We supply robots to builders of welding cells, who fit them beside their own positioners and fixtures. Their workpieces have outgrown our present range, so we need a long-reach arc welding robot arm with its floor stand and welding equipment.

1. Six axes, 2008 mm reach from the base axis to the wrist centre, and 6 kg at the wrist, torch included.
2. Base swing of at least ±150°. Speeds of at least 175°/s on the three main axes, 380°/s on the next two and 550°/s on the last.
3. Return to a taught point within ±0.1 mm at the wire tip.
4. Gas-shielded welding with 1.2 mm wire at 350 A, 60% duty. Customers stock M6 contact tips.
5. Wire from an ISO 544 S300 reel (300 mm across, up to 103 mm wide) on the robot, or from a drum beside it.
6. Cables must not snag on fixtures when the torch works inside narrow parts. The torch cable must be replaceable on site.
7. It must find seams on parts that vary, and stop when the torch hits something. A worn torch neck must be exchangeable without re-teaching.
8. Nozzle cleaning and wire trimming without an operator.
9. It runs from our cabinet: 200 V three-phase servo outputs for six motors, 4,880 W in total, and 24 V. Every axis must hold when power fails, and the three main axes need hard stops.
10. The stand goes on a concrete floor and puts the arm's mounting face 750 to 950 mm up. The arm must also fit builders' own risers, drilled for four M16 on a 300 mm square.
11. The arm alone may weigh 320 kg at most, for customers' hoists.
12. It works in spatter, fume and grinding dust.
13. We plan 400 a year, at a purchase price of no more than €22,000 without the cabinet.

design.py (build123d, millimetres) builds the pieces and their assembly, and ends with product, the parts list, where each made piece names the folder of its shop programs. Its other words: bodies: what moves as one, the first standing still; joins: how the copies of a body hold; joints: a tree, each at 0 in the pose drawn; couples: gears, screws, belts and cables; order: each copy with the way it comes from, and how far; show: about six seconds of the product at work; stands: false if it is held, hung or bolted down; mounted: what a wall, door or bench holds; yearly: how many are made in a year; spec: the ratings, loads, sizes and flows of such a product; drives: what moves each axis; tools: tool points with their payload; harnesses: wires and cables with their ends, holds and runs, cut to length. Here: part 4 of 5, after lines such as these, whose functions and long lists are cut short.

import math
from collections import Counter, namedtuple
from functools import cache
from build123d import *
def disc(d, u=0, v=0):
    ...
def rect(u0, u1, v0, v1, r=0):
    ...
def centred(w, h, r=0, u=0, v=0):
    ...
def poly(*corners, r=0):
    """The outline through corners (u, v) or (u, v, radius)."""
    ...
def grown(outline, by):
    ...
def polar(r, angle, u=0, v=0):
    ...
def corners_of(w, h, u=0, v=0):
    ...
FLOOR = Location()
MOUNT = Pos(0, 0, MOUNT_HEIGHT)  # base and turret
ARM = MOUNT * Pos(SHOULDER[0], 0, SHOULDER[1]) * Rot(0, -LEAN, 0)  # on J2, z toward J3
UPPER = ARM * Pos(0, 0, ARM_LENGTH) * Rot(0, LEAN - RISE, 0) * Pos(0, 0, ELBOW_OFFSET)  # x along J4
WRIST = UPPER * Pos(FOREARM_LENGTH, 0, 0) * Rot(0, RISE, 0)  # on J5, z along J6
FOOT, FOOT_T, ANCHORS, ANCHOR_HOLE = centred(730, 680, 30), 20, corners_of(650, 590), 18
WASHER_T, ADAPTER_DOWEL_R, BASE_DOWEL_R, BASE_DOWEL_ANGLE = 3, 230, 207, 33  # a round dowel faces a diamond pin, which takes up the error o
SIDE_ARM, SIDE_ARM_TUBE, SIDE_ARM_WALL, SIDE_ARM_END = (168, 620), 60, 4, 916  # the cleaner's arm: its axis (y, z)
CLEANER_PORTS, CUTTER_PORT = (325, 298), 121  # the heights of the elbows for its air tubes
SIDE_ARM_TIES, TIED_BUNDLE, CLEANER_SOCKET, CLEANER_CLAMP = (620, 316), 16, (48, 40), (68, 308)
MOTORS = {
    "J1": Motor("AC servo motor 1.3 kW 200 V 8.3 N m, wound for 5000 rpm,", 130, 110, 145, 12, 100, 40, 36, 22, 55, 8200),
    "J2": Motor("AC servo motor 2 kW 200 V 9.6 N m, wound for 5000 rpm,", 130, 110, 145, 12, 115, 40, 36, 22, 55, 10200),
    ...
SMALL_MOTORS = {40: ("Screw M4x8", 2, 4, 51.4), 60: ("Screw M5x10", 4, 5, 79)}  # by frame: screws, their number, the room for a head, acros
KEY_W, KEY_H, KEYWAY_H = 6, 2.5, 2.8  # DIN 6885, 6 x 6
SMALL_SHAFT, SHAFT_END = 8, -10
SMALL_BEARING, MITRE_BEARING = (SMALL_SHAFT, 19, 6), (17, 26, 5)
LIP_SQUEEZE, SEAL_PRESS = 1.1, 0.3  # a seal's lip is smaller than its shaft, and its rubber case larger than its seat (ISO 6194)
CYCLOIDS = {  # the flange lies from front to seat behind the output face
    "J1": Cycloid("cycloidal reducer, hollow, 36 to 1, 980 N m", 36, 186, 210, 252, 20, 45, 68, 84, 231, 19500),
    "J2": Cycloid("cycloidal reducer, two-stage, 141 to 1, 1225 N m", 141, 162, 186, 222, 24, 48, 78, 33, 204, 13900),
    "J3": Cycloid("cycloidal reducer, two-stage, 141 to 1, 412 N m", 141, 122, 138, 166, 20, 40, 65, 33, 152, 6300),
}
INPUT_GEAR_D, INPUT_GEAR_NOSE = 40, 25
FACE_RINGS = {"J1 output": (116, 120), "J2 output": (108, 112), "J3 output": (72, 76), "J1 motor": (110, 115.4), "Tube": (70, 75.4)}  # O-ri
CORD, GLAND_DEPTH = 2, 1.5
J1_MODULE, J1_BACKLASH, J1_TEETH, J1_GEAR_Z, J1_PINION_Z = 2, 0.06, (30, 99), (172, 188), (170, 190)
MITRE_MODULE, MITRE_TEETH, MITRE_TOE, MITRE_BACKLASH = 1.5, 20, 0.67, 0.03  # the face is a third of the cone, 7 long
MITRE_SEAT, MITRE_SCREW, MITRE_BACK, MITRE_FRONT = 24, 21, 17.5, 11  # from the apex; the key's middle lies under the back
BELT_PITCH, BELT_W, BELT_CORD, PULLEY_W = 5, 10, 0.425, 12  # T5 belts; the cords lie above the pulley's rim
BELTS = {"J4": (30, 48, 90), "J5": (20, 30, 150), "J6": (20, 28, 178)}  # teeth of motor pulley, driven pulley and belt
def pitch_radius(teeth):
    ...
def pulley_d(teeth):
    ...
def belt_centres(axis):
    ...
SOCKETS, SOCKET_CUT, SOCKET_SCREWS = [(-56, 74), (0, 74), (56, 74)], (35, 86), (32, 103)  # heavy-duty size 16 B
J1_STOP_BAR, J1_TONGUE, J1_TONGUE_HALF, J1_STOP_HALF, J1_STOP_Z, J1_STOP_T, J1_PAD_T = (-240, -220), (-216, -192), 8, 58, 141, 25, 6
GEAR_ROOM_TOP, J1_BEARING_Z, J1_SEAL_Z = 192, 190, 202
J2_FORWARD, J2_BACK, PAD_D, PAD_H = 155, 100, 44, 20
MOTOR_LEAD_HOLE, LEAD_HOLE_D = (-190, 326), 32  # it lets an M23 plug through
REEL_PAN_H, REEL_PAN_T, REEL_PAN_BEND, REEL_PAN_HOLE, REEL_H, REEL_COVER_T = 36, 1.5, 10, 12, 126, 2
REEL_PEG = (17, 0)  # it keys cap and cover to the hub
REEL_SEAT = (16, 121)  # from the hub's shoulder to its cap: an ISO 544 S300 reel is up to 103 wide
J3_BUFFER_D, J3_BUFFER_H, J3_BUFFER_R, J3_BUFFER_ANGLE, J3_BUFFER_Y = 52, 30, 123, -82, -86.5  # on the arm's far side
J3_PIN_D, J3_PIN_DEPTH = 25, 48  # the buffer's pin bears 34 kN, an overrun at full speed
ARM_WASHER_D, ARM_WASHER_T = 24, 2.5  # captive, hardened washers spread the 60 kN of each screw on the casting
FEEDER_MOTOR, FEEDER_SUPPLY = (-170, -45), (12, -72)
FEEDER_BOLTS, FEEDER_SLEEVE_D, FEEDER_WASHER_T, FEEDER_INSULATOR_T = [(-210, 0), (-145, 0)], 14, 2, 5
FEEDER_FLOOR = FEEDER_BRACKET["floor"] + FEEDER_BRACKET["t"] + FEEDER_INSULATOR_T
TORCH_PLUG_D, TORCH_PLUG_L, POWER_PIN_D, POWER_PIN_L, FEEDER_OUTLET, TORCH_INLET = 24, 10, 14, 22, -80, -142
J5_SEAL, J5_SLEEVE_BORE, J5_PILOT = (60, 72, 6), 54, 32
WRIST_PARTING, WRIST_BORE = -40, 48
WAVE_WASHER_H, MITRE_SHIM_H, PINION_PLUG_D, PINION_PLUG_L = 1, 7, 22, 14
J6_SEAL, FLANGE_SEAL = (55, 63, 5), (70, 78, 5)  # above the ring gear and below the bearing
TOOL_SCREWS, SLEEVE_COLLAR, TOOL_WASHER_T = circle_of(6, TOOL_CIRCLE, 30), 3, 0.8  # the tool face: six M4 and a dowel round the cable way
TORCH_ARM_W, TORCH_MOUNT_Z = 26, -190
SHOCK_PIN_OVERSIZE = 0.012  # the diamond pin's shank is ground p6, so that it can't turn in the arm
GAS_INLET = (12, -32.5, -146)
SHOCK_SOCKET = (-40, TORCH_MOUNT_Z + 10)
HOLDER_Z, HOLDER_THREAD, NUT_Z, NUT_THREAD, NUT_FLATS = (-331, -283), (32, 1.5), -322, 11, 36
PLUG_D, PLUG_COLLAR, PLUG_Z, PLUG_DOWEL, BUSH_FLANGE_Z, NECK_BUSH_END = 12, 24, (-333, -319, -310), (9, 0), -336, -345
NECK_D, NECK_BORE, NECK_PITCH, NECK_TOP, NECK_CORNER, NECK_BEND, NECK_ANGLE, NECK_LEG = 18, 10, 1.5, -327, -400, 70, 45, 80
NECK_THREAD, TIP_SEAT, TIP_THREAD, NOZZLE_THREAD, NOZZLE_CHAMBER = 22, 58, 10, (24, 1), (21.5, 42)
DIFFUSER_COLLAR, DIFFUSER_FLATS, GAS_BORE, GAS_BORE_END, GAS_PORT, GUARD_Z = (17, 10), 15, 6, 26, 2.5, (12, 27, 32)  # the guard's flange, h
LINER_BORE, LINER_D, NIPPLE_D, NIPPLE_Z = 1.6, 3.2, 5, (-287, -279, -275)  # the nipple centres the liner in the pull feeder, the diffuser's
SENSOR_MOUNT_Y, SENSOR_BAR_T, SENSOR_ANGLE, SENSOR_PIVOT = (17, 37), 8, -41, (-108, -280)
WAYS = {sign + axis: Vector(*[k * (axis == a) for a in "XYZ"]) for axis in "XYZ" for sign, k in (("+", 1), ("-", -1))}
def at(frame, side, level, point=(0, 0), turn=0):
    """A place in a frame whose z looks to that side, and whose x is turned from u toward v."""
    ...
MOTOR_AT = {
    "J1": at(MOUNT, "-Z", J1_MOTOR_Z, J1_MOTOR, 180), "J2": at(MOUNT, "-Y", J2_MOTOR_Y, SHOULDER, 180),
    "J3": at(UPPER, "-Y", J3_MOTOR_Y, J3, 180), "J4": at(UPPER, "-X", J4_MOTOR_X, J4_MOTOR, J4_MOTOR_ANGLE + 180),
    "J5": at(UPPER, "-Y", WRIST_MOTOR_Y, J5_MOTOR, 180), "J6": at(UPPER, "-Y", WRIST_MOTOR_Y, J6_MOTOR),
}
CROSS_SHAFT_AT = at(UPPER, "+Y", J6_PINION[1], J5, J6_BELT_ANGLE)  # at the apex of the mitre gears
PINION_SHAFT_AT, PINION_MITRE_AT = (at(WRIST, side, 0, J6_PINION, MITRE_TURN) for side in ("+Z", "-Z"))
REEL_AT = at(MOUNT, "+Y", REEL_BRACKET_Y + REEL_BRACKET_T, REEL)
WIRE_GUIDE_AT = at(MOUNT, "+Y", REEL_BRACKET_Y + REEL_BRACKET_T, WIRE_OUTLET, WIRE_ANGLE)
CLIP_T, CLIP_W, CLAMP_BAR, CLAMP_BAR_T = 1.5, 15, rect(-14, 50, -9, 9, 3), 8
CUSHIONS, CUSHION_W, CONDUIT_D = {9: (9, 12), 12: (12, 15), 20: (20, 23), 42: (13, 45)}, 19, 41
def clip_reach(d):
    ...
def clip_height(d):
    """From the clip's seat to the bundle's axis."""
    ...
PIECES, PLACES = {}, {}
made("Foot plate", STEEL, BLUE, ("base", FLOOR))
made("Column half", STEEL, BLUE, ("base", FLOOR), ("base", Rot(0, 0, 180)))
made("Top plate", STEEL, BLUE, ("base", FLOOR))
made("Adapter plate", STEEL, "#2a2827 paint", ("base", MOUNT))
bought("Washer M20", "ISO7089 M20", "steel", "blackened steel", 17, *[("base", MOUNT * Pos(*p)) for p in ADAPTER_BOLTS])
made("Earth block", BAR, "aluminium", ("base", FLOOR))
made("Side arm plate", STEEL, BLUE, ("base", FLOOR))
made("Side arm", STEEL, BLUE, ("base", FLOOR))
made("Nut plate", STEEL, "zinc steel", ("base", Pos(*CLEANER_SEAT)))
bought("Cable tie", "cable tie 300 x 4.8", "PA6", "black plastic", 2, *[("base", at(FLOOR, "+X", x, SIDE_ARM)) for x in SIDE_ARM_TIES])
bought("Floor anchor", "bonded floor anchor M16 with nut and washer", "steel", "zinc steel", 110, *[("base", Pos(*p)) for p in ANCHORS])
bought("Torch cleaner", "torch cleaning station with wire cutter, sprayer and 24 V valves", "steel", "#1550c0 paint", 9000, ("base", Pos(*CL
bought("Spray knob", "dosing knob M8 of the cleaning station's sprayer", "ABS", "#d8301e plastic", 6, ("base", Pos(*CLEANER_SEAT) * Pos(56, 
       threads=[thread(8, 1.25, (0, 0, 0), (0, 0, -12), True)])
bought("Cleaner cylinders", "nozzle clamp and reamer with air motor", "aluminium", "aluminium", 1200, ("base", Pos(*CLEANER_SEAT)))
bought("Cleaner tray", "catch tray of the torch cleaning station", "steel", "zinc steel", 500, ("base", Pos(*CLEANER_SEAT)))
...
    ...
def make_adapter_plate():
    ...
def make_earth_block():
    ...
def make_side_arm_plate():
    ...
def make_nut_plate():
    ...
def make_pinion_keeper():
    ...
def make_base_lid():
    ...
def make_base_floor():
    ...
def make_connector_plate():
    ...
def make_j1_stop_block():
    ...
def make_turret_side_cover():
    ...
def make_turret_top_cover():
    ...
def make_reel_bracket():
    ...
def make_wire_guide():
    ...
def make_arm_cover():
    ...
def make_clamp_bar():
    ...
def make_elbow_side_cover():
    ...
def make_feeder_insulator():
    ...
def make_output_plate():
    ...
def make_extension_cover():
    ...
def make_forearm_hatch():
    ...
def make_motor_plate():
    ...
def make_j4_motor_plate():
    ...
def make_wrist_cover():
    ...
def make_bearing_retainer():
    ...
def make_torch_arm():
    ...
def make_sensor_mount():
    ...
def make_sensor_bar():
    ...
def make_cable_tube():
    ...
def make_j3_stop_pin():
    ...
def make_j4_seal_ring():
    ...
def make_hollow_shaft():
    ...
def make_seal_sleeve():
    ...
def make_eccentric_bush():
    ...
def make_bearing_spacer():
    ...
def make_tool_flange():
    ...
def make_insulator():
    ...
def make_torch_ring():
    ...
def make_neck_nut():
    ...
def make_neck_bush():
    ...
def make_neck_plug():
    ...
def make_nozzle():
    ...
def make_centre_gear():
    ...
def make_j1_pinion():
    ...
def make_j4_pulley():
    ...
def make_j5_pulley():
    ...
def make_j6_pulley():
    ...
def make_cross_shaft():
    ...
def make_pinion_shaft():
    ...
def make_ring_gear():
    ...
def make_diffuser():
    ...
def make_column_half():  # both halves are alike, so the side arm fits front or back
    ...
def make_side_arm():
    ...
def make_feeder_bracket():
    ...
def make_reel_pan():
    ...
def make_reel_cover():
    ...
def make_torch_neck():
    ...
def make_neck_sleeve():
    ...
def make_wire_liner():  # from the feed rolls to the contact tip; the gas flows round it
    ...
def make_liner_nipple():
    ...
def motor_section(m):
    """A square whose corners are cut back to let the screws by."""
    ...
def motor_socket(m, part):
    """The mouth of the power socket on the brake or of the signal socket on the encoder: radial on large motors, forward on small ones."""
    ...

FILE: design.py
def socket_shape(m, part):
    if m.square not in SMALL_MOTORS:
        return motor_socket(m, part) * ring(0, 26 if part == "brake" else 19, -18, 0, 1)
    low, root = (-14, -9) if part == "brake" else (-m.brake - 10, 11 - m.square / 2)
    return motor_socket(m, part) * prism("Y", poly((root, low), (4.5, low), (4.5, 0), (-4.4, 0), (-4.4, low + 10), (root, low + 10)), -6, 6)


def make_motor_stator(axis):
    m = MOTORS[axis]
    corners, pilot_h = (SMALL_MOTORS[m.square][3], 2.5) if m.square in SMALL_MOTORS else (m.holes + 20, 5)
    with BuildPart() as flange:
        add(prism("Z", centred(m.square, m.square), -m.flange, 0))
        add(ring(0, corners, -m.flange, 0), mode=Mode.INTERSECT)
    return machined(f"{axis} motor stator", flange.part, prism("Z", motor_section(m), -m.stator, -m.flange), ring(0, m.pilot - 0.02, -1, pilot_h, 0.5),
                    less=[ring(0, m.square / 2 + 1, 10 - m.stator, -14), ring(0, m.shaft + 6.1, -m.stator, 6)])


def make_motor_rotor(axis):
    m = MOTORS[axis]
    journal, tail, large = m.shaft + 6, -m.stator - m.brake, m.square not in SMALL_MOTORS
    shoulder = 6 if large else 2.5
    shaft = turned((0, tail - 6), (0.4 * m.square, tail - 6), (0.4 * m.square, tail - 4), (journal, tail - 4), (journal, -m.stator - 8), (0.65 * m.square, -m.stator - 8),
                   (0.65 * m.square, -m.stator - 4), (journal, -m.stator - 4), (journal, 12 - m.stator), (m.square / 2, 12 - m.stator), (m.square / 2, -16),
                   (journal, -16), (journal, shoulder), (m.shaft, shoulder), (m.shaft, m.reach, 0.5), (0, m.reach))
    if large:
        return machined(f"{axis} motor rotor", shaft, prism("Z", rect(5, m.shaft / 2 + KEY_H, -KEY_W / 2, KEY_W / 2), 12, m.reach - 3))
    return machined(f"{axis} motor rotor", shaft, make_key(m.reach - 7, m.shaft))


def make_motor_brake(axis):
    m = MOTORS[axis]
    tail = -m.stator - m.brake
    return machined(f"{axis} motor brake", prism("Z", motor_section(m), tail, -m.stator, m.square / 80), socket_shape(m, "brake"),
                    less=[ring(0, 0.65 * m.square + 2, -m.stator - 8.3, -m.stator), ring(0, m.shaft + 7, tail, -m.stator)])


def make_motor_encoder(axis):
    m = MOTORS[axis]
    top, d = -m.stator - m.brake, max(0.72 * m.square, 38)
    return machined(f"{axis} motor encoder", turned((0, top - m.encoder), (d, top - m.encoder, d / 20), (d, top), (0, top)), socket_shape(m, "encoder"),
                    less=[ring(0, 0.6 * m.square, top - m.encoder + 4, top)])


def make_motor_encoder_board(axis):
    m = MOTORS[axis]
    z = -m.stator - m.brake - 10
    return machined(f"{axis} motor encoder board", ring(0, 0.6 * m.square, z - 1.6, z), block(-4, 4, -4, 4, z, z + 2, 0.6))


# ================================================================ bought: reducers, with the output face on z = 0, looking up
def make_cycloid_case(axis):
    c = CYCLOIDS[axis]
    pilot, groove, back = c.pilot - 0.02, -c.seat - 5, 6 - c.length
    return machined(f"{axis} reducer case", turned(
        (c.carrier + 6, back), (pilot, back, 0.8), (pilot, groove - 1.4), (c.pilot - 3.2, groove - 1.4), (c.pilot - 3.2, groove + 1.4), (pilot, groove + 1.4), (pilot, -c.seat),
        (c.flange, -c.seat, 0.6), (c.flange, -c.front, 0.6), (pilot, -c.front), (pilot, -6), (c.carrier + 10, -6), (c.carrier + 10, -14), (c.carrier + 6, -14),
        (c.carrier + 6, -40), (c.carrier - 4, -40), (c.carrier - 4, back + 8), (c.carrier + 6, back + 8)))


def make_cycloid_carrier(axis):
    c = CYCLOIDS[axis]
    return machined(f"{axis} reducer carrier", turned((c.bore, -c.length), (c.carrier - 4, -c.length, 1), (c.carrier - 4, 6 - c.length), (c.carrier - 12, 6 - c.length),
                                                      (c.carrier - 12, -32), (c.carrier - 0.03, -32), (c.carrier - 0.03, 0, 0.6), (c.bore, 0)))


def make_cycloid_bearing(axis):
    return ring(CYCLOIDS[axis].carrier - 11.95, CYCLOIDS[axis].carrier + 6, 0, 7.95, 0.5)


def make_cycloid_seal(axis):
    return make_seal(CYCLOIDS[axis].carrier, CYCLOIDS[axis].carrier + 10, 7)


def make_input_gear(axis):
    m = MOTORS[axis]
    if axis == "J1":
        seat_z = J1_GEAR_Z[0]
        return machined("J1 reducer input gear", turned((72, 130), (82, 130), (82, seat_z - 11), (112, seat_z - 11), (112, seat_z), (80, seat_z), (80, J1_BEARING_Z + 10, 0.6),
                                                        (72, J1_BEARING_Z + 10)))
    nose = m.reach + INPUT_GEAR_NOSE
    return machined(f"{axis} reducer input gear", turned((m.shaft, 6), (INPUT_GEAR_D, 6), (INPUT_GEAR_D, m.reach - 8, 2), (30, m.reach - 8), (30, nose, 1), (0, nose),
                                                         (0, m.reach + 1), (m.shaft, m.reach + 1)),
                    less=[prism("Z", rect(0, m.shaft / 2 + KEYWAY_H, -KEY_W / 2, KEY_W / 2), 6, m.reach)])


def make_o_ring(bore_d):
    with BuildPart() as o_ring:
        Torus((bore_d + CORD) / 2, CORD / 2)
    return o_ring.part


WAVE_UNITS = {
    "J4 reducer housing": [(64.3, -70), (139.97, -70, 1), (139.97, -30), (175, -30, 0.6), (175, -16, 0.6), (139.97, -16), (139.97, -13, 0.5), (118.1, -13), (118.1, -34),
                           (100.3, -34), (100.3, -55.1), (64.3, -55.1)],
    "J4 reducer output": [(55.3, -33.9), (118, -33.9), (118, 0, 0.6), (55.3, 0)],
    "J4 reducer input": [(46, -78), (63.97, -78, 0.5), (63.97, -55), (100, -55), (100, -34), (55, -34), (55, -1), (46, -1)],
    "J5 reducer housing": [(35.2, -23), (68, -23, 0.5), (68, -19), (90, -19, 0.5), (90, -12, 0.5), (71.97, -12), (71.97, -1, 0.5), (62.1, -1), (62.1, -11),
                           (50.2, -11), (50.2, -17.1), (35.2, -17.1)],
    "J5 reducer output": [(20, -10.9), (62, -10.9), (62, 0, 0.4), (J5_PILOT + 0.03, 0, 0.4), (J5_PILOT + 0.03, -3.5), (20, -3.5)],
    "J5 reducer input": [(20, -26), (34.97, -26, 0.4), (34.97, -17), (50, -17), (50, -11), (20, -11)],
}


def make_wave_part(name):
    return machined(name, turned(*WAVE_UNITS[name]))


# ================================================================ bought: standard parts
@cache
def make_screw(name):
    kind, d, length = screw_size(name)
    with BuildPart() as screw:
        if kind == "Dowel":
            add(ring(0, d, 0, length, 0.5))
        elif kind == "Bolt":
            add(turned((0, -length), (d, -length, 0.6), (d, 0), (0, 0)))
            with BuildSketch():
                RegularPolygon(HEAD[d] / 2, 6, major_radius=False)
            extrude(amount=0.65 * d)
        else:
            top, key = (0, d / 2) if STANDARD[kind] == "ISO4026" else (d, HEX_KEY[d])
            neck = [(d, -ARM_WASHER_T), (ARM_WASHER_D, -ARM_WASHER_T), (ARM_WASHER_D, 0)] if kind == "Screw with washer" else [(d, 0)]
            head = [(HEAD[d], 0), (HEAD[d], d, 0.09 * d)] if top else []
            add(turned((0, -length), (d, -length, min(0.12 * d, 0.6)), *neck, *head, (0, top)))
            with BuildSketch(Plane.XY.offset(top)):
                RegularPolygon(key / 2, 6, major_radius=False)
            extrude(amount=-0.55 * d, mode=Mode.SUBTRACT)
    return screw.part


def make_diamond_pin(d, length, oversize=0):
    """Its head bears on two lands, which lie on y."""
    waist, point = 0.35 * d, 0.75 * d
    with BuildPart() as pin:
        add(turned((0, 0), (d - 0.03, 0, max(0.5, d / 10)), (d - 0.03, length / 2), (0, length / 2)))
        add(prism("Z", poly((waist, 0), (0, point), (-waist, 0), (0, -point)), 0, length / 2), mode=Mode.INTERSECT)
        add(ring(0, d + oversize, length / 2, length, 0.5))
    return pin.part


def make_seal(shaft, d, width):
    return turned((shaft + 2, 0), (d + SEAL_PRESS, 0, 0.5), (d + SEAL_PRESS, width, 0.5), (d - 3, width), (d - 3, 2), (shaft + 4.5, 2), (shaft + 4.5, width - 0.5), (shaft + 2, width - 0.5),
                  (shaft - LIP_SQUEEZE, 0.75 * width), (shaft - LIP_SQUEEZE, 0.65 * width))


def make_wave_washer(bore_d=8.2, d=11, t=0.2):
    """Three waves, at their working height."""
    wave = (WAVE_WASHER_H - t) / 2
    rims = [Edge.make_spline([(*polar(size / 2, a), wave + polar(wave, 3 * a)[0]) for a in range(0, 360, 10)], periodic=True) for size in (bore_d, d)]
    with BuildPart() as washer:
        extrude(Face.make_surface_from_curves(*rims), amount=t, dir=(0, 0, 1))
    return washer.part


def make_pinion_plug():
    with BuildPart() as plug:
        add(turned((0, -PINION_PLUG_L), (PINION_PLUG_D, -PINION_PLUG_L, 1), (PINION_PLUG_D, 0), (27, 0), (27, 4, 0.5), (0, 4)))
        with BuildSketch(Plane.XY.offset(4)):
            RegularPolygon(5, 6, major_radius=False)
        extrude(amount=-7.5, mode=Mode.SUBTRACT)
    return plug.part


def make_bearing_ring(bore_d, d, width, outer):
    gap = 0.03 * outer
    land, crest = (bore_d + (d - bore_d) / share + 2 * gap for share in (3, 2))
    low, high = width / 3 - gap, 2 * width / 3 + gap
    race = [(land, 0), (land, low), (crest, low), (crest, high), (land, high), (land, width)]
    return turned((d, 0, 0.3), (d, width, 0.3), *race[::-1]) if outer else turned((bore_d, 0, 0.3), *race, (bore_d, width, 0.3))


def make_belt(axis):
    small, large, teeth = BELTS[axis]
    r1, r2, centres = pitch_radius(small), pitch_radius(large), belt_centres(axis)
    slope = math.asin((r2 - r1) / centres)
    wrap, run = r1 * (math.pi / 2 - slope), centres * math.cos(slope)

    def point(s, depth):
        """The point s along the cords from the far side of the motor pulley, and depth inside them."""
        side, s = math.copysign(1, s), abs(s)
        if s < wrap:
            x, y = polar(r1 - depth, 180 - math.degrees(s / r1))
        elif s < wrap + run:
            x, y = polar(s - wrap, math.degrees(slope), *polar(r1 - depth, 90 + math.degrees(slope)))
        else:
            x, y = polar(r2 - depth, 90 + math.degrees(slope - (s - wrap - run) / r2), centres)
        return x, side * y, -BELT_W / 2

    tooth = [(-1.325, 0), (-0.89, 1.2), (0.89, 1.2), (1.325, 0)]
    inside = [point(k * BELT_PITCH + s, BELT_CORD - 0.05 + depth) for k in range(-teeth // 2, teeth // 2) for s, depth in tooth]
    back = sketch("Z", [(0, 0, r1 + 0.6), (centres, 0, r2 + 0.6)], -BELT_W / 2)
    with BuildPart() as belt:
        extrude(Face(back.outer_wire(), [Wire.make_polygon(inside)]), amount=BELT_W, dir=(0, 0, 1))
    return belt.part


def make_motor_pulley(axis):
    teeth, shaft = BELTS[axis][0], MOTORS[axis].shaft
    d = pulley_d(teeth)
    return machined(f"{axis} motor pulley", turned((shaft, -6.5), (d + 5, -6.5), (d + 5, -5.5), (d, -5.5), (d, 5.5), (d + 5, 5.5), (d + 5, 6.5), (shaft, 6.5)),
                    less=[pulley_gaps(teeth, 5.5), small_keyway(shaft)])


def make_mitre_gear():
    """Its apex is the origin; the involute of the back cone runs to it."""
    cone, angle = MITRE_MODULE * MITRE_TEETH / math.sqrt(2), math.radians(20)

    def flank(height, way):
        r = cone + height * MITRE_MODULE
        roll = math.acos(min(1, cone * math.cos(angle) / r))
        half = (MITRE_MODULE * math.pi - MITRE_BACKLASH) / (4 * cone) + math.tan(angle) - angle - math.tan(roll) + roll
        point = Vector(*polar(r, way * math.degrees(half) * math.sqrt(2)), r - 2 * cone)
        return point * (cone * math.sqrt(2) / (point.X - point.Z))

    def tooth_end(k):
        left, right = ([flank(height, way) * k for height in (-1.5, -0.8, 0.1, 1)] for way in (1, -1))
        root = [right[1], right[0], left[0], left[1]]
        return Wire([Edge.make_three_point_arc(*left[1:]), Edge.make_line(left[3], right[3]), Edge.make_three_point_arc(*right[:0:-1]), *map(Edge.make_line, root, root[1:])])

    hub, root_d, root_z = MITRE_BEARING[0], 27.3, 16.5
    with BuildPart() as gear:
        add(turned((SMALL_SHAFT, -MITRE_SEAT), (hub, -MITRE_SEAT, 0.3), (hub, -MITRE_BACK), (25, -MITRE_BACK), (root_d, -root_z),
                   (root_d * MITRE_FRONT / root_z, -MITRE_FRONT), (SMALL_SHAFT, -MITRE_FRONT)))
        with PolarLocations(0, MITRE_TEETH):
            add(Solid.make_loft([tooth_end(1), tooth_end(MITRE_TOE)]))
        add([*holes("Mitre gear"), small_keyway()], mode=Mode.SUBTRACT)
    return gear.part


def make_clip(d):
    band = disc(2 * clip_height(d), 0, clip_height(d))
    return machined(f"Clip {d}", prism("Y", band, -CLIP_W / 2, CLIP_W / 2),
                    prism("Z", rect(-2, clip_reach(d) + 6, -CLIP_W / 2, CLIP_W / 2), 0, 2 * CLIP_T), less=[prism("Y", grown(band, -CLIP_T), -CLIP_W, CLIP_W)])


def make_cushion(d):
    (grip, outside), half = CUSHIONS[d], CUSHION_W / 2
    mouth = [(grip, -1.5, 0.8), (CONDUIT_D, -1.5), (CONDUIT_D, half, 0.8)] if outside > CONDUIT_D else [(grip, half, 0.8)]
    return at(FLOOR, "-Y", 0, (0, clip_height(d))) * turned((grip, -half, 0.8), (outside, -half), (outside, half), *mouth[::-1])


def make_cable_tie():
    half = SIDE_ARM_TUBE / 2
    first, *rest = centred(SIDE_ARM_TUBE, SIDE_ARM_TUBE, 2 * SIDE_ARM_WALL)
    loop = [first, (0, -half - TIED_BUNDLE / 2, TIED_BUNDLE / 2), *rest]
    return machined("Cable tie", prism("Z", grown(loop, 1.3), -2.4, 2.4), block(half, half + 6, -20, -12, -4, 4, 1), less=[prism("Z", loop, -5, 5)])


def make_eye_bolt():
    with BuildPart() as eye:
        add(turned((0, -17), (10, -17, 0.6), (10, 0), (25, 0), (25, 4), (16, 9), (0, 9)))
        with Locations((0, 0, 24)):
            Torus(17.5, 5, rotation=(90, 0, 0))
    return eye.part


def make_floor_anchor():  # it goes on 125 into the concrete
    with BuildPart() as anchor:
        add(ring(0, 16, 0, FOOT_T + 30, 1))
        add(ring(0, 30, FOOT_T, FOOT_T + 3))
        with BuildSketch(Plane.XY.offset(FOOT_T + 3)):
            RegularPolygon(12, 6, major_radius=False)
        extrude(amount=14)
    return anchor.part


def make_earth_stud():
    with BuildPart() as stud:
        add(ring(0, 6, -9, 16, 0.6))
        with BuildSketch(Plane.XY, Plane.XY.offset(7)):
            RegularPolygon(5, 6, major_radius=False)
        extrude(amount=6)
    return stud.part


def make_stop_pad():
    return turned((0, -10), (8, -10, 0.6), (8, 0), (PAD_D, 0), (PAD_D, PAD_H, 3), (0, PAD_H))


def make_bush(bore_d, hole, collar, length=9):
    return turned((bore_d, -length), (hole + SEAL_PRESS, -length, 0.5), (hole + SEAL_PRESS, 0), (collar, 0), (collar, 2, 0.5), (bore_d, 2, 1))


def make_insulating_sleeve(bore_d, d, collar):
    return turned((bore_d, -SLEEVE_COLLAR), (collar, -SLEEVE_COLLAR), (collar, 0), (d, 0), (d, 9.5), (bore_d, 9.5))


def make_nozzle_insulator():
    return turned((NECK_D, -20), (27, -20, 1), (27, -13), (NOZZLE_THREAD[0], -13), (NOZZLE_THREAD[0], 0, 0.8), (NECK_D, 0))


def make_spatter_guard():
    seat_z, (flange, row, top) = DIFFUSER_COLLAR[1], GUARD_Z
    with BuildPart() as guard:
        add(turned((14.2, seat_z), (22.8, seat_z), (22.8, flange), (17, flange), (17, top, 0.8), (12.2, top), (12.2, top - 2), (14.2, top - 2)))
        with PolarLocations(0, 6, 15):
            add(prism("X", disc(GAS_PORT, 0, row), 6, 10), mode=Mode.SUBTRACT)
    return guard.part


def make_conduit_coupling():
    with BuildPart() as coupling:
        with BuildSketch():
            RegularPolygon(9.5, 6, major_radius=False)
            Circle(4, mode=Mode.SUBTRACT)
        extrude(amount=6)
        add(turned((9, -20), (12, -20, 0.6), (12, 0), (18, 0), (18, 28, 1), (12, 28, 0.6), (12, 8), (2.5, 8), (2.5, -12)))
    return coupling.part


def make_contact_tip():
    return turned((2.4, -7), (6, -7, 0.5), (6, 0), (8, 0), (8, 28), (5, 38), (1.4, 38), (1.4, -5))  # the cone leads the wire in


# ================================================================ bought: electrics and welding equipment
def make_base_socket(name):
    return machined(name, prism("Z", centred(43, 113, 4), 0, 4), prism("Z", centred(43, 93, 5), 4, 28), prism("Z", centred(34, 85, 2), -14, 0),
                    less=[prism("Z", centred(*SOCKET_CUT, 2), 16, 28)])


def make_process_socket():
    return machined("Process socket", prism("Z", centred(76, 68, 6), 0, 9), prism("Z", centred(46, 36, 8), -14, 18))


def make_process_plug():
    return machined("Process plug", prism("Y", poly((-38, 9), (38, 9), (38, 40, 4), (26, 54, 4), (-38, 54, 5)), -34, 34, 3),
                    prism("X", disc(27, 0, 27), 30, 62, 2), less=[prism("Z", centred(46.4, 36.4, 8), 9, 19)])


def make_battery():
    return machined("Battery", block(-38, 38, -18, 18, 0, 24))


def make_reel_hub():
    shoulder, cap = REEL_SEAT
    return machined("Reel hub", turned((0, REEL_PAN_T), (76, REEL_PAN_T), (76, shoulder, 2), (50, shoulder), (50, cap, 2), (0, cap)),
                    prism("Z", disc(6, *REEL_PEG), cap - 1, REEL_H + 3, 0.8))


def make_hub_cap():
    return machined("Hub cap", ring(0, 70, REEL_SEAT[1], REEL_H - REEL_COVER_T))


def power_socket():
    return ring(0, POWER_PIN_D + 0.04, -POWER_PIN_L - 0.5, 0)


def make_wire_feeder():
    floor, lid = FEEDER_FLOOR, rect(-236, -94, -92, 46, 8)
    return machined("Wire feeder", block(-222, -92, -22, 30, floor, 34), block(-238, -200, -40, 30, floor, 36), block(-194, -92, -42, 0, -88, -40),
                    *[prism("Y", disc(34, x, z), -38, -20, 2) for x in (-170, -122) for z in (-18, 18)],  # feed rolls
                    prism("Z", disc(20, -206, -22), 30, 68, 3), prism("X", disc(28), -100, FEEDER_OUTLET, 1), prism("X", disc(32), -256, -230, 2),  # pressure knob, outlet, inlet
                    prism("Z", disc(19, -112, 16), 30, 44, 1), prism("X", disc(26, *FEEDER_SUPPLY), -244, -230, 1),  # control socket, power and gas
                    prism("Y", lid, -44, -39) - prism("Y", grown(lid, -6), -44, -39),  # the lid's frame
                    less=[at(FLOOR, "+X", FEEDER_OUTLET) * power_socket()])


def make_feeder_motor():
    return machined("Feeder motor", at(FLOOR, "+Y", 30, FEEDER_MOTOR) * turned((0, 0), (84, 0), (84, 34, 1), (62, 34), (62, 140, 4), (0, 140)))


def make_torch_plug():
    return turned((2, -POWER_PIN_L), (POWER_PIN_D, -POWER_PIN_L, 1), (POWER_PIN_D, 0), (TORCH_PLUG_D, 0, 1), (TORCH_PLUG_D, TORCH_PLUG_L, 0.5), (2, TORCH_PLUG_L))

def make_collision_sensor():
    return machined("Collision sensor", block(-51, -30, -23, 23, TORCH_MOUNT_Z - 30, TORCH_MOUNT_Z + 30), block(-32, -20, -19, 19, TORCH_MOUNT_Z - 26, TORCH_MOUNT_Z + 26),
                    prism("Y", disc(8, *SHOCK_SOCKET), 20, 29, 0.5))


def make_pull_feeder():
    return machined("Pull feeder", block(-20, 18, -18, 20, -230, -152), block(-22, 46, -24, 16, HOLDER_Z[1], -222), block(-20, 50, -38, 14, HOLDER_Z[1], -264),
                    ring(0, 28, -155, TORCH_INLET, 1),
                    less=[ring(0, 2, HOLDER_Z[1], TORCH_INLET), Pos(0, 0, TORCH_INLET) * power_socket(), cut_shape(seat("nipple", "-Z", NIPPLE_Z[2], HOLDER_Z[1], NIPPLE_D + 0.05))])


def make_pull_motor():
    return machined("Pull motor", block(19, 49, -2, 28, -222, -166), prism("Z", disc(27, 34, 13), -167, -150, 2))


def make_gas_coupling():
    x, y, top = GAS_INLET
    grooves = [point for z in (-204, -182) for point in ((16, z), (14, z), (14, z + 2), (16, z + 2))]
    return Pos(x, y) * turned((0, -264), (10, -264), (10, -256), (16, -256, 2), *grooves, (16, -176, 1), (12, -176), (12, top, 2), (0, top))


def make_neck_holder():  # the dead shell
    (low, high), d = HOLDER_Z, HOLDER_THREAD[0]
    return machined("Neck holder", turned((27, low), (d, low, 0.8), (d, NUT_Z + 1), (36, NUT_Z + 1, 1), (36, high), (14, high), (14, -305), (27, -305)),
                    less=[prism("Z", rect(-20, 20, SENSOR_MOUNT_Y[0], 30), low, high)])


def socket_skin():
    return [(PLUG_COLLAR, -306.5), (11, -306.5), (11, HOLDER_Z[1])]


def make_holder_insulator():
    low, high = HOLDER_Z
    return turned((PLUG_COLLAR, low), (27, low), (27, -305), (14, -305), (14, high), *socket_skin()[::-1])


def make_neck_socket():
    floor = PLUG_Z[2] + GLAND_DEPTH
    return machined("Neck socket", turned((PLUG_D, PLUG_Z[1], 0.3), (PLUG_COLLAR, PLUG_Z[1]), *socket_skin(), (6, HOLDER_Z[1]), (6, floor, 0.8), (PLUG_D, floor)))


def make_seam_sensor():
    return machined("Seam sensor", block(94, 190, -10, 72, -44, 0), block(182, 193, -12, 80, -46, -2, 1.5), prism("Y", disc(14, 150, -22), 70, 78))


def make_torch_cleaner():
    return machined("Torch cleaner", block(-64, 40, -30, 30, 0, 10), block(-38, 40, -28, 70, 0, 70), block(-40, 42, -32, 78, 60, 252, 5), block(-40, 26, -30, 60, 250, 352),
                    prism("X", poly((-33, -26), (-30, -26), (-30, 0), (-24, 0), (-24, 4), (-33, 4, 2)), -40, 36),  # the foot's lip
                    block(30, 110, 50, 100, 105, 250), block(100, 196, 30, 110, 100, 268, 6), block(112, 184, 22, 34, 135, 240),  # wire cutter
                    block(10, 110, 84, 150, 325, 366), block(20, 60, 60, 110, 240, 330),  # spray unit
                    *[prism("Y", disc(d, x, z), -40, -28, 1) for d, x, z in ((12, -20, 329), (14, -18, 283), *[(9, 13, z) for z in CLEANER_PORTS])],  # throttles and air fittings
                    prism("X", disc(12, *CLEANER_SOCKET), -48, -36, 0.5), prism("Y", disc(9, 156, CUTTER_PORT), 15, 32, 1),
                    less=[prism("Y", [(24, 84, 4.5), (24, 184, 4.5)], -33, -29)])  # sight slot of the spray bottle


def make_spray_knob():
    return turned((0, -12), (8, -12, 0.6), (8, 0), (20, 0), (20, 8, 2), (14, 8), (14, 22, 2), (0, 22))


def make_cleaner_cylinders():
    x, z = CLEANER_CLAMP
    return machined("Cleaner cylinders", block(26, 96, 4, 50, 282, 330, 6), prism("Z", disc(16, 74, 30), 90, 372, 2), prism("Z", disc(38, 74, 30), 30, 104, 4),
                    prism("Y", centred(42, 42, 5, x, z), -16, 6, 1),  # the clamp's cylinder, with its bolt holes and switch grooves
                    less=[[prism("Y", disc(7, *p), -17, -10) for p in corners_of(29, 29, x, z)], [prism("Y", disc(5, x + 21, z + v), -17, 3) for v in (-7, 7)]])


def make_cleaner_tray():
    with BuildPart() as tray:
        for inset, mode in ((0, Mode.ADD), (1.5, Mode.SUBTRACT)):
            loft([sketch("Z", grown(centred(size, size, 4, 121, 25), -inset), z) for size, z in ((84, -86 + inset), (160, -12))], ruled=True, mode=mode)
        add(prism("Z", rect(40, 43, -20, 64), -14, 30))
        add(holes("Cleaner tray"), mode=Mode.SUBTRACT)
    return tray.part


# ================================================================ assembly
def copies(name, piece):
    return [place * piece for _, place in PLACES[name]]


if __name__ == "__main__":
    assembly = Compound(children=[
        *copies("Foot plate", make_foot_plate()),  # Foot plate
        *copies("Column half", make_column_half()),  # Column half
        *copies("Top plate", make_top_plate()),  # Top plate
        *copies("Adapter plate", make_adapter_plate()),  # Adapter plate
        *copies("Washer M20", ring(21, 37, 0, WASHER_T)),  # Washer M20
        *copies("Earth block", make_earth_block()),  # Earth block
        *copies("Side arm plate", make_side_arm_plate()),  # Side arm plate
        *copies("Side arm", make_side_arm()),  # Side arm
        *copies("Nut plate", make_nut_plate()),  # Nut plate
        *copies("Cable tie", make_cable_tie()),  # Cable tie
        *copies("Floor anchor", make_floor_anchor()),  # Floor anchor
        *copies("Torch cleaner", make_torch_cleaner()),  # Torch cleaner
        *copies("Spray knob", make_spray_knob()),  # Spray knob
        *copies("Cleaner cylinders", make_cleaner_cylinders()),  # Cleaner cylinders
        *copies("Cleaner tray", make_cleaner_tray()),  # Cleaner tray
        *copies("Base", make_base()),  # Base
        *copies("Base lid", make_base_lid()),  # Base lid
        *copies("Base floor", make_base_floor()),  # Base floor
        *copies("Connector plate", make_connector_plate()),  # Connector plate
        *copies("Cable tube", make_cable_tube()),  # Cable tube
        *copies("J1 stop block", make_j1_stop_block()),  # J1 stop block
        *copies("J1 stop pad", prism("Z", centred(22, J1_STOP_T, 2), 0, J1_PAD_T)),  # J1 stop pad
        *copies("Base socket", make_base_socket("Base socket")),  # Base socket
        *copies("Encoder socket", make_base_socket("Encoder socket")),  # Encoder socket
        *copies("Earth stud", make_earth_stud()),  # Earth stud
        *copies("Battery", make_battery()),  # Battery
        *copies("Turret", make_turret()),  # Turret
        *copies("Turret side cover", make_turret_side_cover()),  # Turret side cover
        *copies("Turret top cover", make_turret_top_cover()),  # Turret top cover
        *copies("Centre gear", make_centre_gear()),  # Centre gear
        *copies("J1 pinion", make_j1_pinion()),  # J1 pinion
        *copies("Pinion washer", ring(6.6, 30, 0, 3)),  # Pinion washer
        *copies("Sun bearing outer ring", make_bearing_ring(80, 100, 10, outer=True)),  # Sun bearing outer ring
        *copies("Sun bearing inner ring", make_bearing_ring(80, 100, 10, outer=False)),  # Sun bearing inner ring
        *copies("Tube seal", make_seal(70, 90, 10)),  # Tube seal
        *copies("Input seal", make_seal(40, 62, 7)),  # Input seal
        *copies("Eye bolt", make_eye_bolt()),  # Eye bolt
        *copies("Stop pad", make_stop_pad()),  # Stop pad
        *copies("Process socket", make_process_socket()),  # Process socket
        *copies("Process plug", make_process_plug()),  # Process plug
        *copies("Grommet", make_bush(12, LEAD_HOLE_D, 39)),  # Grommet
        *copies("Reel bracket", make_reel_bracket()),  # Reel bracket
        *copies("Reel pan", make_reel_pan()),  # Reel pan
        *copies("Reel cover", make_reel_cover()),  # Reel cover
        *copies("Reel hub", make_reel_hub()),  # Reel hub
        *copies("Hub cap", make_hub_cap()),  # Hub cap
        *copies("Wire guide", make_wire_guide()),  # Wire guide
        *copies("Conduit coupling", make_conduit_coupling()),  # Conduit coupling
        *copies("Lower arm", make_lower_arm()),  # Lower arm
        *copies("Arm cover", make_arm_cover()),  # Arm cover
        *copies("J3 buffer", ring(J3_PIN_D, J3_BUFFER_D, 0, J3_BUFFER_H, 1.5)),  # J3 buffer
        *copies("J3 stop pin", make_j3_stop_pin()),  # J3 stop pin
        *copies("Clamp bar", make_clamp_bar()),  # Clamp bar
        *copies("Clip 9", make_clip(9)),  # Clip 9
        *copies("Clip 12", make_clip(12)),  # Clip 12
        *copies("Clip 20", make_clip(20)),  # Clip 20
        *copies("Clip 42", make_clip(42)),  # Clip 42
        *copies("Clip 9 cushion", make_cushion(9)),  # Clip 9 cushion
        *copies("Clip 12 cushion", make_cushion(12)),  # Clip 12 cushion
        *copies("Clip 20 cushion", make_cushion(20)),  # Clip 20 cushion
        *copies("Clip 42 cushion", make_cushion(42)),  # Clip 42 cushion
        *copies("Clip 21", make_clip(21)),  # Clip 21
        *copies("Elbow", make_elbow()),  # Elbow
        *copies("Elbow side cover", make_elbow_side_cover()),  # Elbow side cover
        *copies("Elbow rear cover", make_elbow_rear_cover()),  # Elbow rear cover
        *copies("J4 seal ring", make_j4_seal_ring()),  # J4 seal ring
        *copies("J4 pulley", make_j4_pulley()),  # J4 pulley
        *copies("J4 motor plate", make_j4_motor_plate()),  # J4 motor plate
        *copies("J4 seal", make_seal(118, 140, 8)),  # J4 seal
        *copies("Feeder bracket", make_feeder_bracket()),  # Feeder bracket
        *copies("Feeder insulator", make_feeder_insulator()),  # Feeder insulator
        *copies("Feeder sleeve", make_insulating_sleeve(10.3, FEEDER_SLEEVE_D, 26)),  # Feeder sleeve
        *copies("Washer M10", ring(10.5, 20, 0, FEEDER_WASHER_T)),  # Washer M10
        *copies("Wire feeder", make_wire_feeder()),  # Wire feeder
        *copies("Feeder motor", make_feeder_motor()),  # Feeder motor
        *copies("Torch grommet", make_bush(28, 34, 41)),  # Torch grommet
        *copies("Torch plug", make_torch_plug()),  # Torch plug
        *copies("Output plate", make_output_plate()),  # Output plate
        *copies("Hollow shaft", make_hollow_shaft()),  # Hollow shaft
        *copies("Shaft liner", make_bush(38, 40, 45, length=195)),  # Shaft liner
        *copies("Extension", make_extension()),  # Extension
        *copies("Extension cover", make_extension_cover()),  # Extension cover
        *copies("Forearm", make_forearm()),  # Forearm
        *copies("Belt cover", make_belt_cover()),  # Belt cover
        *copies("Forearm hatch", make_forearm_hatch()),  # Forearm hatch
        *copies("Motor plate", make_motor_plate()),  # Motor plate
        *copies("J5 pulley", make_j5_pulley()),  # J5 pulley
        *copies("J6 pulley", make_j6_pulley()),  # J6 pulley
        *copies("J5 seal", make_seal(*J5_SEAL)),  # J5 seal
        *copies("Wrist housing", make_wrist_housing()),  # Wrist housing
        *copies("Seal sleeve", make_seal_sleeve()),  # Seal sleeve
        *copies("Wrist cover", make_wrist_cover()),  # Wrist cover
        *copies("Bearing retainer", make_bearing_retainer()),  # Bearing retainer
        *copies("Cross shaft", make_cross_shaft()),  # Cross shaft
        *copies("Pinion shaft", make_pinion_shaft()),  # Pinion shaft
        *copies("Pinion keeper", make_pinion_keeper()),  # Pinion keeper
        *copies("Eccentric bush", make_eccentric_bush()),  # Eccentric bush
        *copies("Bearing spacer", make_bearing_spacer()),  # Bearing spacer
        *copies("Mitre gear", make_mitre_gear()),  # Mitre gear
        *copies("Key", make_key()),  # Key
        *copies("Wave washer", make_wave_washer()),  # Wave washer
        *copies("Mitre ring", ring(8.1, 11, 0, 3)),  # Mitre ring
        *copies("Pinion plug", make_pinion_plug()),  # Pinion plug
        *copies("Mitre shim", ring(16.5, 18.9, 0, MITRE_SHIM_H)),  # Mitre shim
        *copies("Hub shim", ring(17.1, 20, 0, 1.5)),  # Hub shim
        *copies("Small bearing outer ring", make_bearing_ring(*SMALL_BEARING, outer=True)),  # Small bearing outer ring
        *copies("Small bearing inner ring", make_bearing_ring(*SMALL_BEARING, outer=False)),  # Small bearing inner ring
        *copies("Mitre bearing outer ring", make_bearing_ring(*MITRE_BEARING, outer=True)),  # Mitre bearing outer ring
        *copies("Mitre bearing inner ring", make_bearing_ring(*MITRE_BEARING, outer=False)),  # Mitre bearing inner ring
        *copies("J6 bearing outer ring", make_bearing_ring(60, 90, 13, outer=True)),  # J6 bearing outer ring
        *copies("J6 bearing inner ring", make_bearing_ring(60, 90, 13, outer=False)),  # J6 bearing inner ring
        *copies("J6 seal", make_seal(*J6_SEAL)),  # J6 seal
        *copies("Flange seal", make_seal(*FLANGE_SEAL)),  # Flange seal
        *copies("Ring gear", make_ring_gear()),  # Ring gear
        *copies("Wrist grommet", make_bush(45, WRIST_BORE, 51, length=53)),  # Wrist grommet
        *copies("Tool flange", make_tool_flange()),  # Tool flange
        *copies("Insulator", make_insulator()),  # Insulator
        *copies("Torch ring", make_torch_ring()),  # Torch ring
        *copies("Torch arm", make_torch_arm()),  # Torch arm
        *copies("Insulating sleeve", make_insulating_sleeve(4.2, 6, 10)),  # Insulating sleeve
        *copies("Washer M4", ring(4.3, 9, 0, TOOL_WASHER_T)),  # Washer M4
        *copies("Collision sensor", make_collision_sensor()),  # Collision sensor
        *copies("Pull feeder", make_pull_feeder()),  # Pull feeder
        *copies("Pull motor", make_pull_motor()),  # Pull motor
        *copies("Neck holder", make_neck_holder()),  # Neck holder
        *copies("Holder insulator", make_holder_insulator()),  # Holder insulator
        *copies("Neck socket", make_neck_socket()),  # Neck socket
        *copies("Gas coupling", make_gas_coupling()),  # Gas coupling
        *copies("Neck nut", make_neck_nut()),  # Neck nut
        *copies("Neck bush", make_neck_bush()),  # Neck bush
        *copies("Neck plug", make_neck_plug()),  # Neck plug
        *copies("Neck O-ring", make_o_ring(8)),  # Neck O-ring
        *copies("Torch neck", make_torch_neck()),  # Torch neck
        *copies("Neck sleeve", make_neck_sleeve()),  # Neck sleeve
        *copies("Wire liner", make_wire_liner()),  # Wire liner

        *copies("Liner nipple", make_liner_nipple()),  # Liner nipple
        *copies("Nozzle insulator", make_nozzle_insulator()),  # Nozzle insulator
        *copies("Diffuser", make_diffuser()),  # Diffuser
        *copies("Spatter guard", make_spatter_guard()),  # Spatter guard
        *copies("Nozzle", make_nozzle()),  # Nozzle
        *copies("Contact tip", make_contact_tip()),  # Contact tip
        *copies("Sensor mount", make_sensor_mount()),  # Sensor mount
        *copies("Sensor bar", make_sensor_bar()),  # Sensor bar
        *copies("Seam sensor", make_seam_sensor()),  # Seam sensor
        *copies("J1 motor stator", make_motor_stator("J1")),  # J1 motor stator
        *copies("J1 motor rotor", make_motor_rotor("J1")),  # J1 motor rotor
        *copies("J1 motor brake", make_motor_brake("J1")),  # J1 motor brake
        *copies("J1 motor encoder", make_motor_encoder("J1")),  # J1 motor encoder
        *copies("J1 motor encoder board", make_motor_encoder_board("J1")),  # J1 motor encoder board
        *copies("J2 motor stator", make_motor_stator("J2")),  # J2 motor stator
        *copies("J2 motor rotor", make_motor_rotor("J2")),  # J2 motor rotor
        *copies("J2 motor brake", make_motor_brake("J2")),  # J2 motor brake
        *copies("J2 motor encoder", make_motor_encoder("J2")),  # J2 motor encoder
        *copies("J2 motor encoder board", make_motor_encoder_board("J2")),  # J2 motor encoder board
        *copies("J3 motor stator", make_motor_stator("J3")),  # J3 motor stator
        *copies("J3 motor rotor", make_motor_rotor("J3")),  # J3 motor rotor
        *copies("J3 motor brake", make_motor_brake("J3")),  # J3 motor brake
        *copies("J3 motor encoder", make_motor_encoder("J3")),  # J3 motor encoder
        *copies("J3 motor encoder board", make_motor_encoder_board("J3")),  # J3 motor encoder board
        *copies("J4 motor stator", make_motor_stator("J4")),  # J4 motor stator
        *copies("J4 motor rotor", make_motor_rotor("J4")),  # J4 motor rotor
        *copies("J4 motor brake", make_motor_brake("J4")),  # J4 motor brake
        *copies("J4 motor encoder", make_motor_encoder("J4")),  # J4 motor encoder
        *copies("J4 motor encoder board", make_motor_encoder_board("J4")),  # J4 motor encoder board
        *copies("J5 motor stator", make_motor_stator("J5")),  # J5 motor stator
        *copies("J5 motor rotor", make_motor_rotor("J5")),  # J5 motor rotor
        *copies("J5 motor brake", make_motor_brake("J5")),  # J5 motor brake
        *copies("J5 motor encoder", make_motor_encoder("J5")),  # J5 motor encoder
        *copies("J5 motor encoder board", make_motor_encoder_board("J5")),  # J5 motor encoder board
        *copies("J6 motor stator", make_motor_stator("J6")),  # J6 motor stator
        *copies("J6 motor rotor", make_motor_rotor("J6")),  # J6 motor rotor
        *copies("J6 motor brake", make_motor_brake("J6")),  # J6 motor brake
        *copies("J6 motor encoder", make_motor_encoder("J6")),  # J6 motor encoder
        *copies("J6 motor encoder board", make_motor_encoder_board("J6")),  # J6 motor encoder board
        *copies("J1 reducer case", make_cycloid_case("J1")),  # J1 reducer case
        *copies("J1 reducer carrier", make_cycloid_carrier("J1")),  # J1 reducer carrier
        *copies("J1 reducer bearing", make_cycloid_bearing("J1")),  # J1 reducer bearing
        *copies("J1 reducer seal", make_cycloid_seal("J1")),  # J1 reducer seal
        *copies("J1 reducer input gear", make_input_gear("J1")),  # J1 reducer input gear
        *copies("J1 O-ring", make_o_ring(CYCLOIDS["J1"].pilot - 3.2)),  # J1 O-ring
        *copies("J2 reducer case", make_cycloid_case("J2")),  # J2 reducer case
        *copies("J2 reducer carrier", make_cycloid_carrier("J2")),  # J2 reducer carrier
        *copies("J2 reducer bearing", make_cycloid_bearing("J2")),  # J2 reducer bearing
        *copies("J2 reducer seal", make_cycloid_seal("J2")),  # J2 reducer seal
        *copies("J2 reducer input gear", make_input_gear("J2")),  # J2 reducer input gear
        *copies("J2 O-ring", make_o_ring(CYCLOIDS["J2"].pilot - 3.2)),  # J2 O-ring
        *copies("J3 reducer case", make_cycloid_case("J3")),  # J3 reducer case
        *copies("J3 reducer carrier", make_cycloid_carrier("J3")),  # J3 reducer carrier
        *copies("J3 reducer bearing", make_cycloid_bearing("J3")),  # J3 reducer bearing
        *copies("J3 reducer seal", make_cycloid_seal("J3")),  # J3 reducer seal
        *copies("J3 reducer input gear", make_input_gear("J3")),  # J3 reducer input gear
        *copies("J3 O-ring", make_o_ring(CYCLOIDS["J3"].pilot - 3.2)),  # J3 O-ring
        *copies("J1 output O-ring", make_o_ring(FACE_RINGS["J1 output"][0])),  # J1 output O-ring
        *copies("J2 output O-ring", make_o_ring(FACE_RINGS["J2 output"][0])),  # J2 output O-ring
        *copies("J3 output O-ring", make_o_ring(FACE_RINGS["J3 output"][0])),  # J3 output O-ring
        *copies("J1 motor O-ring", make_o_ring(FACE_RINGS["J1 motor"][0])),  # J1 motor O-ring
        *copies("Tube O-ring", make_o_ring(FACE_RINGS["Tube"][0])),  # Tube O-ring
        *copies("J4 reducer housing", make_wave_part("J4 reducer housing")),  # J4 reducer housing
        *copies("J4 reducer output", make_wave_part("J4 reducer output")),  # J4 reducer output
        *copies("J4 reducer input", make_wave_part("J4 reducer input")),  # J4 reducer input
        *copies("J5 reducer housing", make_wave_part("J5 reducer housing")),  # J5 reducer housing
        *copies("J5 reducer output", make_wave_part("J5 reducer output")),  # J5 reducer output
        *copies("J5 reducer input", make_wave_part("J5 reducer input")),  # J5 reducer input
        *copies("J4 belt", make_belt("J4")),  # J4 belt
        *copies("J4 motor pulley", make_motor_pulley("J4")),  # J4 motor pulley
        *copies("J5 belt", make_belt("J5")),  # J5 belt
        *copies("J5 motor pulley", make_motor_pulley("J5")),  # J5 motor pulley
        *copies("J6 belt", make_belt("J6")),  # J6 belt
        *copies("J6 motor pulley", make_motor_pulley("J6")),  # J6 motor pulley
        *copies("Screw M20x50", make_screw("Screw M20x50")),  # Screw M20x50
        *copies("Dowel 10x24", make_screw("Dowel 10x24")),  # Dowel 10x24
        *copies("Diamond pin 10x24", make_diamond_pin(10, 24)),  # Diamond pin 10x24
        *copies("Bolt M8x20", make_screw("Bolt M8x20")),  # Bolt M8x20
        *copies("Plated screw M6x16", make_screw("Plated screw M6x16")),  # Plated screw M6x16
        *copies("Bolt M8x25", make_screw("Bolt M8x25")),  # Bolt M8x25
        *copies("Screw M5x12", make_screw("Screw M5x12")),  # Screw M5x12
        *copies("Screw M6x20", make_screw("Screw M6x20")),  # Screw M6x20
        *copies("Plated screw M4x8", make_screw("Plated screw M4x8")),  # Plated screw M4x8
        *copies("Plated screw M16x40", make_screw("Plated screw M16x40")),  # Plated screw M16x40
        *copies("Screw M4x12", make_screw("Screw M4x12")),  # Screw M4x12
        *copies("Screw M4x8", make_screw("Screw M4x8")),  # Screw M4x8
        *copies("Screw M10x40", make_screw("Screw M10x40")),  # Screw M10x40
        *copies("Screw M5x16", make_screw("Screw M5x16")),  # Screw M5x16
        *copies("Screw M12x40", make_screw("Screw M12x40")),  # Screw M12x40
        *copies("Screw M5x20", make_screw("Screw M5x20")),  # Screw M5x20
        *copies("Screw M6x40", make_screw("Screw M6x40")),  # Screw M6x40
        *copies("Screw M8x25", make_screw("Screw M8x25")),  # Screw M8x25
        *copies("Screw M8x35", make_screw("Screw M8x35")),  # Screw M8x35
        *copies("Screw with washer M12x40", make_screw("Screw with washer M12x40")),  # Screw with washer M12x40
        *copies("Screw with washer M12x55", make_screw("Screw with washer M12x55")),  # Screw with washer M12x55
        *copies("Plug M10x10", make_screw("Plug M10x10")),  # Plug M10x10
        *copies("Plug M16x16", make_screw("Plug M16x16")),  # Plug M16x16
        *copies("Screw M6x12", make_screw("Screw M6x12")),  # Screw M6x12
        *copies("Bolt M10x30", make_screw("Bolt M10x30")),  # Bolt M10x30
        *copies("Screw M6x25", make_screw("Screw M6x25")),  # Screw M6x25
        *copies("Screw M6x16", make_screw("Screw M6x16")),  # Screw M6x16
        *copies("Screw M8x20", make_screw("Screw M8x20")),  # Screw M8x20
        *copies("Set screw M6x8", make_screw("Set screw M6x8")),  # Set screw M6x8
        *copies("Screw M4x16", make_screw("Screw M4x16")),  # Screw M4x16
        *copies("Screw M6x35", make_screw("Screw M6x35")),  # Screw M6x35
        *copies("Screw M10x35", make_screw("Screw M10x35")),  # Screw M10x35
        *copies("Dowel 6x16", make_screw("Dowel 6x16")),  # Dowel 6x16
        *copies("Screw M5x10", make_screw("Screw M5x10")),  # Screw M5x10
        *copies("Set screw M3x8", make_screw("Set screw M3x8")),  # Set screw M3x8
        *copies("Screw M3x16", make_screw("Screw M3x16")),  # Screw M3x16
        *copies("Screw M3x12", make_screw("Screw M3x12")),  # Screw M3x12
        *copies("Set screw M4x10", make_screw("Set screw M4x10")),  # Set screw M4x10
        *copies("Set screw M3x4", make_screw("Set screw M3x4")),  # Set screw M3x4
        *copies("Screw M3x6", make_screw("Screw M3x6")),  # Screw M3x6
        *copies("Screw M3x8", make_screw("Screw M3x8")),  # Screw M3x8
        *copies("Screw M3x30", make_screw("Screw M3x30")),  # Screw M3x30
        *copies("Screw M4x20", make_screw("Screw M4x20")),  # Screw M4x20
        *copies("Dowel 4x12", make_screw("Dowel 4x12")),  # Dowel 4x12
        *copies("Diamond pin 4x12", make_diamond_pin(4, 12, SHOCK_PIN_OVERSIZE)),  # Diamond pin 4x12
        *copies("Dowel 3x8", make_screw("Dowel 3x8")),  # Dowel 3x8
        *copies("Plated screw M4x30", make_screw("Plated screw M4x30")),  # Plated screw M4x30
        *copies("Plated screw M4x25", make_screw("Plated screw M4x25")),  # Plated screw M4x25
        *copies("Plated screw M5x8", make_screw("Plated screw M5x8")),  # Plated screw M5x8
        *copies("Plated screw M5x20", make_screw("Plated screw M5x20")),  # Plated screw M5x20
    ])


# ================================================================ order of assembly
def world(frame, x, y, z):
    return [round(v, 3) for v in (frame * Pos(x, y, z)).position]


def toward(frame, way):
    way = WAYS[way] if isinstance(way, str) else Vector(way).normalized()
    return [round(v, 6) for v in (frame * Pos(way)).position - frame.position]


def named(*names):
    """Copies: a piece's name stands for its first copy."""
    return [copy for n in names for copy in ([f"{n}-1"] if n in PLACES else [n])]


def put(frame, side, travel, *names):
    return {"put": named(*names), "from": toward(frame, side), "travel": travel}


def screw(*labels):
    return [put(SCREWS[n].frame, SCREWS[n].side, screw_size(SCREWS[n].size)[2] + max(SCREWS[n].sink, -SCREWS[n].grip) + 3, *SCREW_COPIES[n]) for n in labels]


def slip(frame, names, *moves):
    """Pieces that go in round a corner; the moves run from their place outward."""
    return {"put": names, "path": [world(Rot(*frame.orientation), *move) for move in moves]}


def fit(label, travel, *names):
    """Pieces that come from the side of their screws' heads, and then these screws."""
    return [put(SCREWS[label].frame, SCREWS[label].side, travel, *(names or SCREWS[label].through[:1])), *screw(label)]


def group(name, first, *steps):
    return {"group": name, "steps": [{"put": named(*first)}, *steps]}


def unit(name):
    """All copies that are bought together with this piece."""
    return [f"{n}-{k + 1}" for n, p in PIECES.items() if p.get("bought") == PIECES[name]["bought"] for k in range(len(PLACES[n]))]


def rings(name, n=1):
    return f"{name} outer ring-{n}", f"{name} inner ring-{n}"


def belt(axis):
    return {"put": named(f"{axis} belt"), "in_place": "wound"}  # slipped over the pulleys, and tensioned in the motor plate's slots


def clip_parts(d, n):
    return [f"{name}-{n}" for name in (f"Clip {d}", f"Clip {d} cushion") if name in PIECES]


HARNESS_CLIPS = {(20, 1): 70, (20, 2): 90, (12, 1): 20, (42, 1): 70, (42, 2): 60, (42, 3): 60, (42, 4): 60, (9, 1): 40}
ORDER = [
    {"put": named("Foot plate")}, put(FLOOR, "+Z", 50, "Column half-1"), put(FLOOR, "+Z", 820, "Column half-2"), put(FLOOR, "+Z", 50, "Top plate"),
    put(FLOOR, "+Z", 60, *unit("Floor anchor")), *screw("adapter dowel", "adapter diamond pin"), put(FLOOR, "+Z", 50, "Adapter plate"), *fit("adapter", 20, *unit("Washer M20")),
    *screw("base dowel", "base diamond pin"), *fit("earth block", 30),
    group("side arm", ["Side arm plate"], put(FLOOR, "+X", 30, "Side arm")), *fit("side arm", 40, "@side arm"),
    put(FLOOR, "+X", 120, "Nut plate"), *fit("cleaner", 120, *unit("Torch cleaner")), *screw("cleaner lip", "cleaner hood", "cleaner guard", "cleaner cutter"), put(FLOOR, "+Z", 20, "Spray knob"),
    put(FLOOR, "-Y", 120, "Cleaner cylinders"), *screw("cleaner cylinders"), put(FLOOR, "-Z", 120, "Cleaner tray"), *screw("cleaner tray"),
    {"put": unit("Cable tie"), "in_place": "tied"},

    # The sun bearing is pressed on by its inner ring, while the gear stands on a tube that passes up through the carrier's bore.
    group("J1 reducer", unit("J1 reducer case"), *fit("centre gear", 40), put(MOUNT, "+Z", 20, *rings("Sun bearing")), put(MOUNT, "+Z", 70, "J1 O-ring")),
    group("base lid", ["Base lid"], put(MOUNT, "-Z", 20, "Battery"), *screw("battery")),
    group("connector plate", ["Connector plate"], *fit("socket 1", 30), *fit("socket 2", 30), *fit("socket 3", 30)),
    group("J1 stop", ["J1 stop block"], put(MOUNT, "-Y", 70, "J1 stop pad-1"), put(MOUNT, "+Y", 70, "J1 stop pad-2")),
    group("base", ["Base"], *fit("J1 stop", 50, "@J1 stop"), *screw("J1 drain"), *fit("base lid", 40, "@base lid"), put(MOUNT, "-X", 160, "Earth stud-1"),
          put(MOUNT, "+Z", 90, "J1 output O-ring"), put(MOUNT, "-Z", 90, "Tube O-ring")),
    group("J1 motor", unit("J1 motor stator"), put(MOUNT, "-Z", 60, "J1 pinion"), *fit("J1 shaft", 20, "Pinion washer")),
    *[step for a, frame in (("J2", MOUNT), ("J3", UPPER)) for step in (
        group(f"{a} reducer", [c for c in unit(f"{a} reducer case") if "input" not in c], put(frame, "+Y", 40, f"{a} O-ring")),
        group(f"{a} motor", unit(f"{a} motor stator"), *fit(f"{a} shaft", 60)))],
    *[group(f"{a} motor", [piece], *fit(f"{a} motor", 45, *unit(f"{a} motor stator")), put(MOTOR_AT[a], "+Z", 20, f"{a} motor pulley"),
            *screw(f"{a} motor pulley")) for a, piece in MOTOR_PLATES.items()],
    group("reel case", ["Reel bracket"], put(REEL_AT, "+Z", 20, "Reel pan"), put(REEL_AT, "+Z", 50, "Reel hub"), *screw("reel hub"), put(REEL_AT, "+Z", 20, "Hub cap"),
          put(REEL_AT, "+Z", 50, "Wire guide"), *screw("wire guide"), put(WIRE_GUIDE_AT, "+X", 30, "Conduit coupling"), *fit("reel cover", 100)),
    group("lower arm", ["Lower arm"], put(ARM, "+Y", 40, "J2 output O-ring", "J3 output O-ring"), put(ARM, "+Y", 20, "J3 buffer"), put(ARM, "+Y", 90, "J3 stop pin"),
          put(ARM, "-Y", 70, "Earth stud-3")),
    group("J4 reducer", unit("J4 reducer housing"), *fit("J4 pulley", 20)),
    group("elbow", ["Elbow"], *screw("J3 drain"), *fit("J3 case", 80, "@J3 reducer"), put(UPPER, "+Y", 30, "Input seal-2"), *fit("J3 motor", 100, "@J3 motor"),
          put(UPPER, "+X", 180, "@J4 reducer"), *fit("J4 housing", 30), put(UPPER, "+X", 20, "J4 seal"), *fit("J4 plate", 170, "@J4 motor"), belt("J4"),
          *fit("J4 output", 20), *screw("spare low", "spare high"), *fit("hollow shaft", 200), put(UPPER, "-X", 210, "Shaft liner"), put(UPPER, "-Y", 100, "Earth stud-4")),
    group("cross shaft", ["Cross shaft"], put(CROSS_SHAFT_AT, "+X", 10, "Key-1"), put(WRIST, "+Y", 20, "Mitre gear-1"), *screw("cross mitre"), put(WRIST, "-Y", 70, "Hub shim"),
          put(WRIST, "-Y", 70, *rings("Mitre bearing"))),
    group("eccentric bush", ["Eccentric bush"], put(WRIST, "-Z", 15, *rings("Small bearing", 1))),
    group("pinion shaft", ["Pinion shaft"], put(WRIST, "+Z", 75, "Pinion keeper"), put(WRIST, "+Z", 75, "@eccentric bush"), put(WRIST, "+Z", 70, "Bearing spacer"),
          put(WRIST, "+Z", 30, "Wave washer"), put(PINION_SHAFT_AT, "+X", 10, "Key-3")),
    group("retainer", ["Bearing retainer"], put(WRIST, "+Z", 25, "Flange seal"), put(WRIST, "+Z", 20, *rings("J6 bearing"))),
    group("spindle", ["Tool flange"], *screw("tool dowel"), put(WRIST, "+Z", 30, "@retainer"), put(WRIST, "+Z", 20, "Ring gear"), *screw("ring gear")),
    group("wrist housing", ["Wrist housing"], put(WRIST, "-Y", 20, "Seal sleeve")),
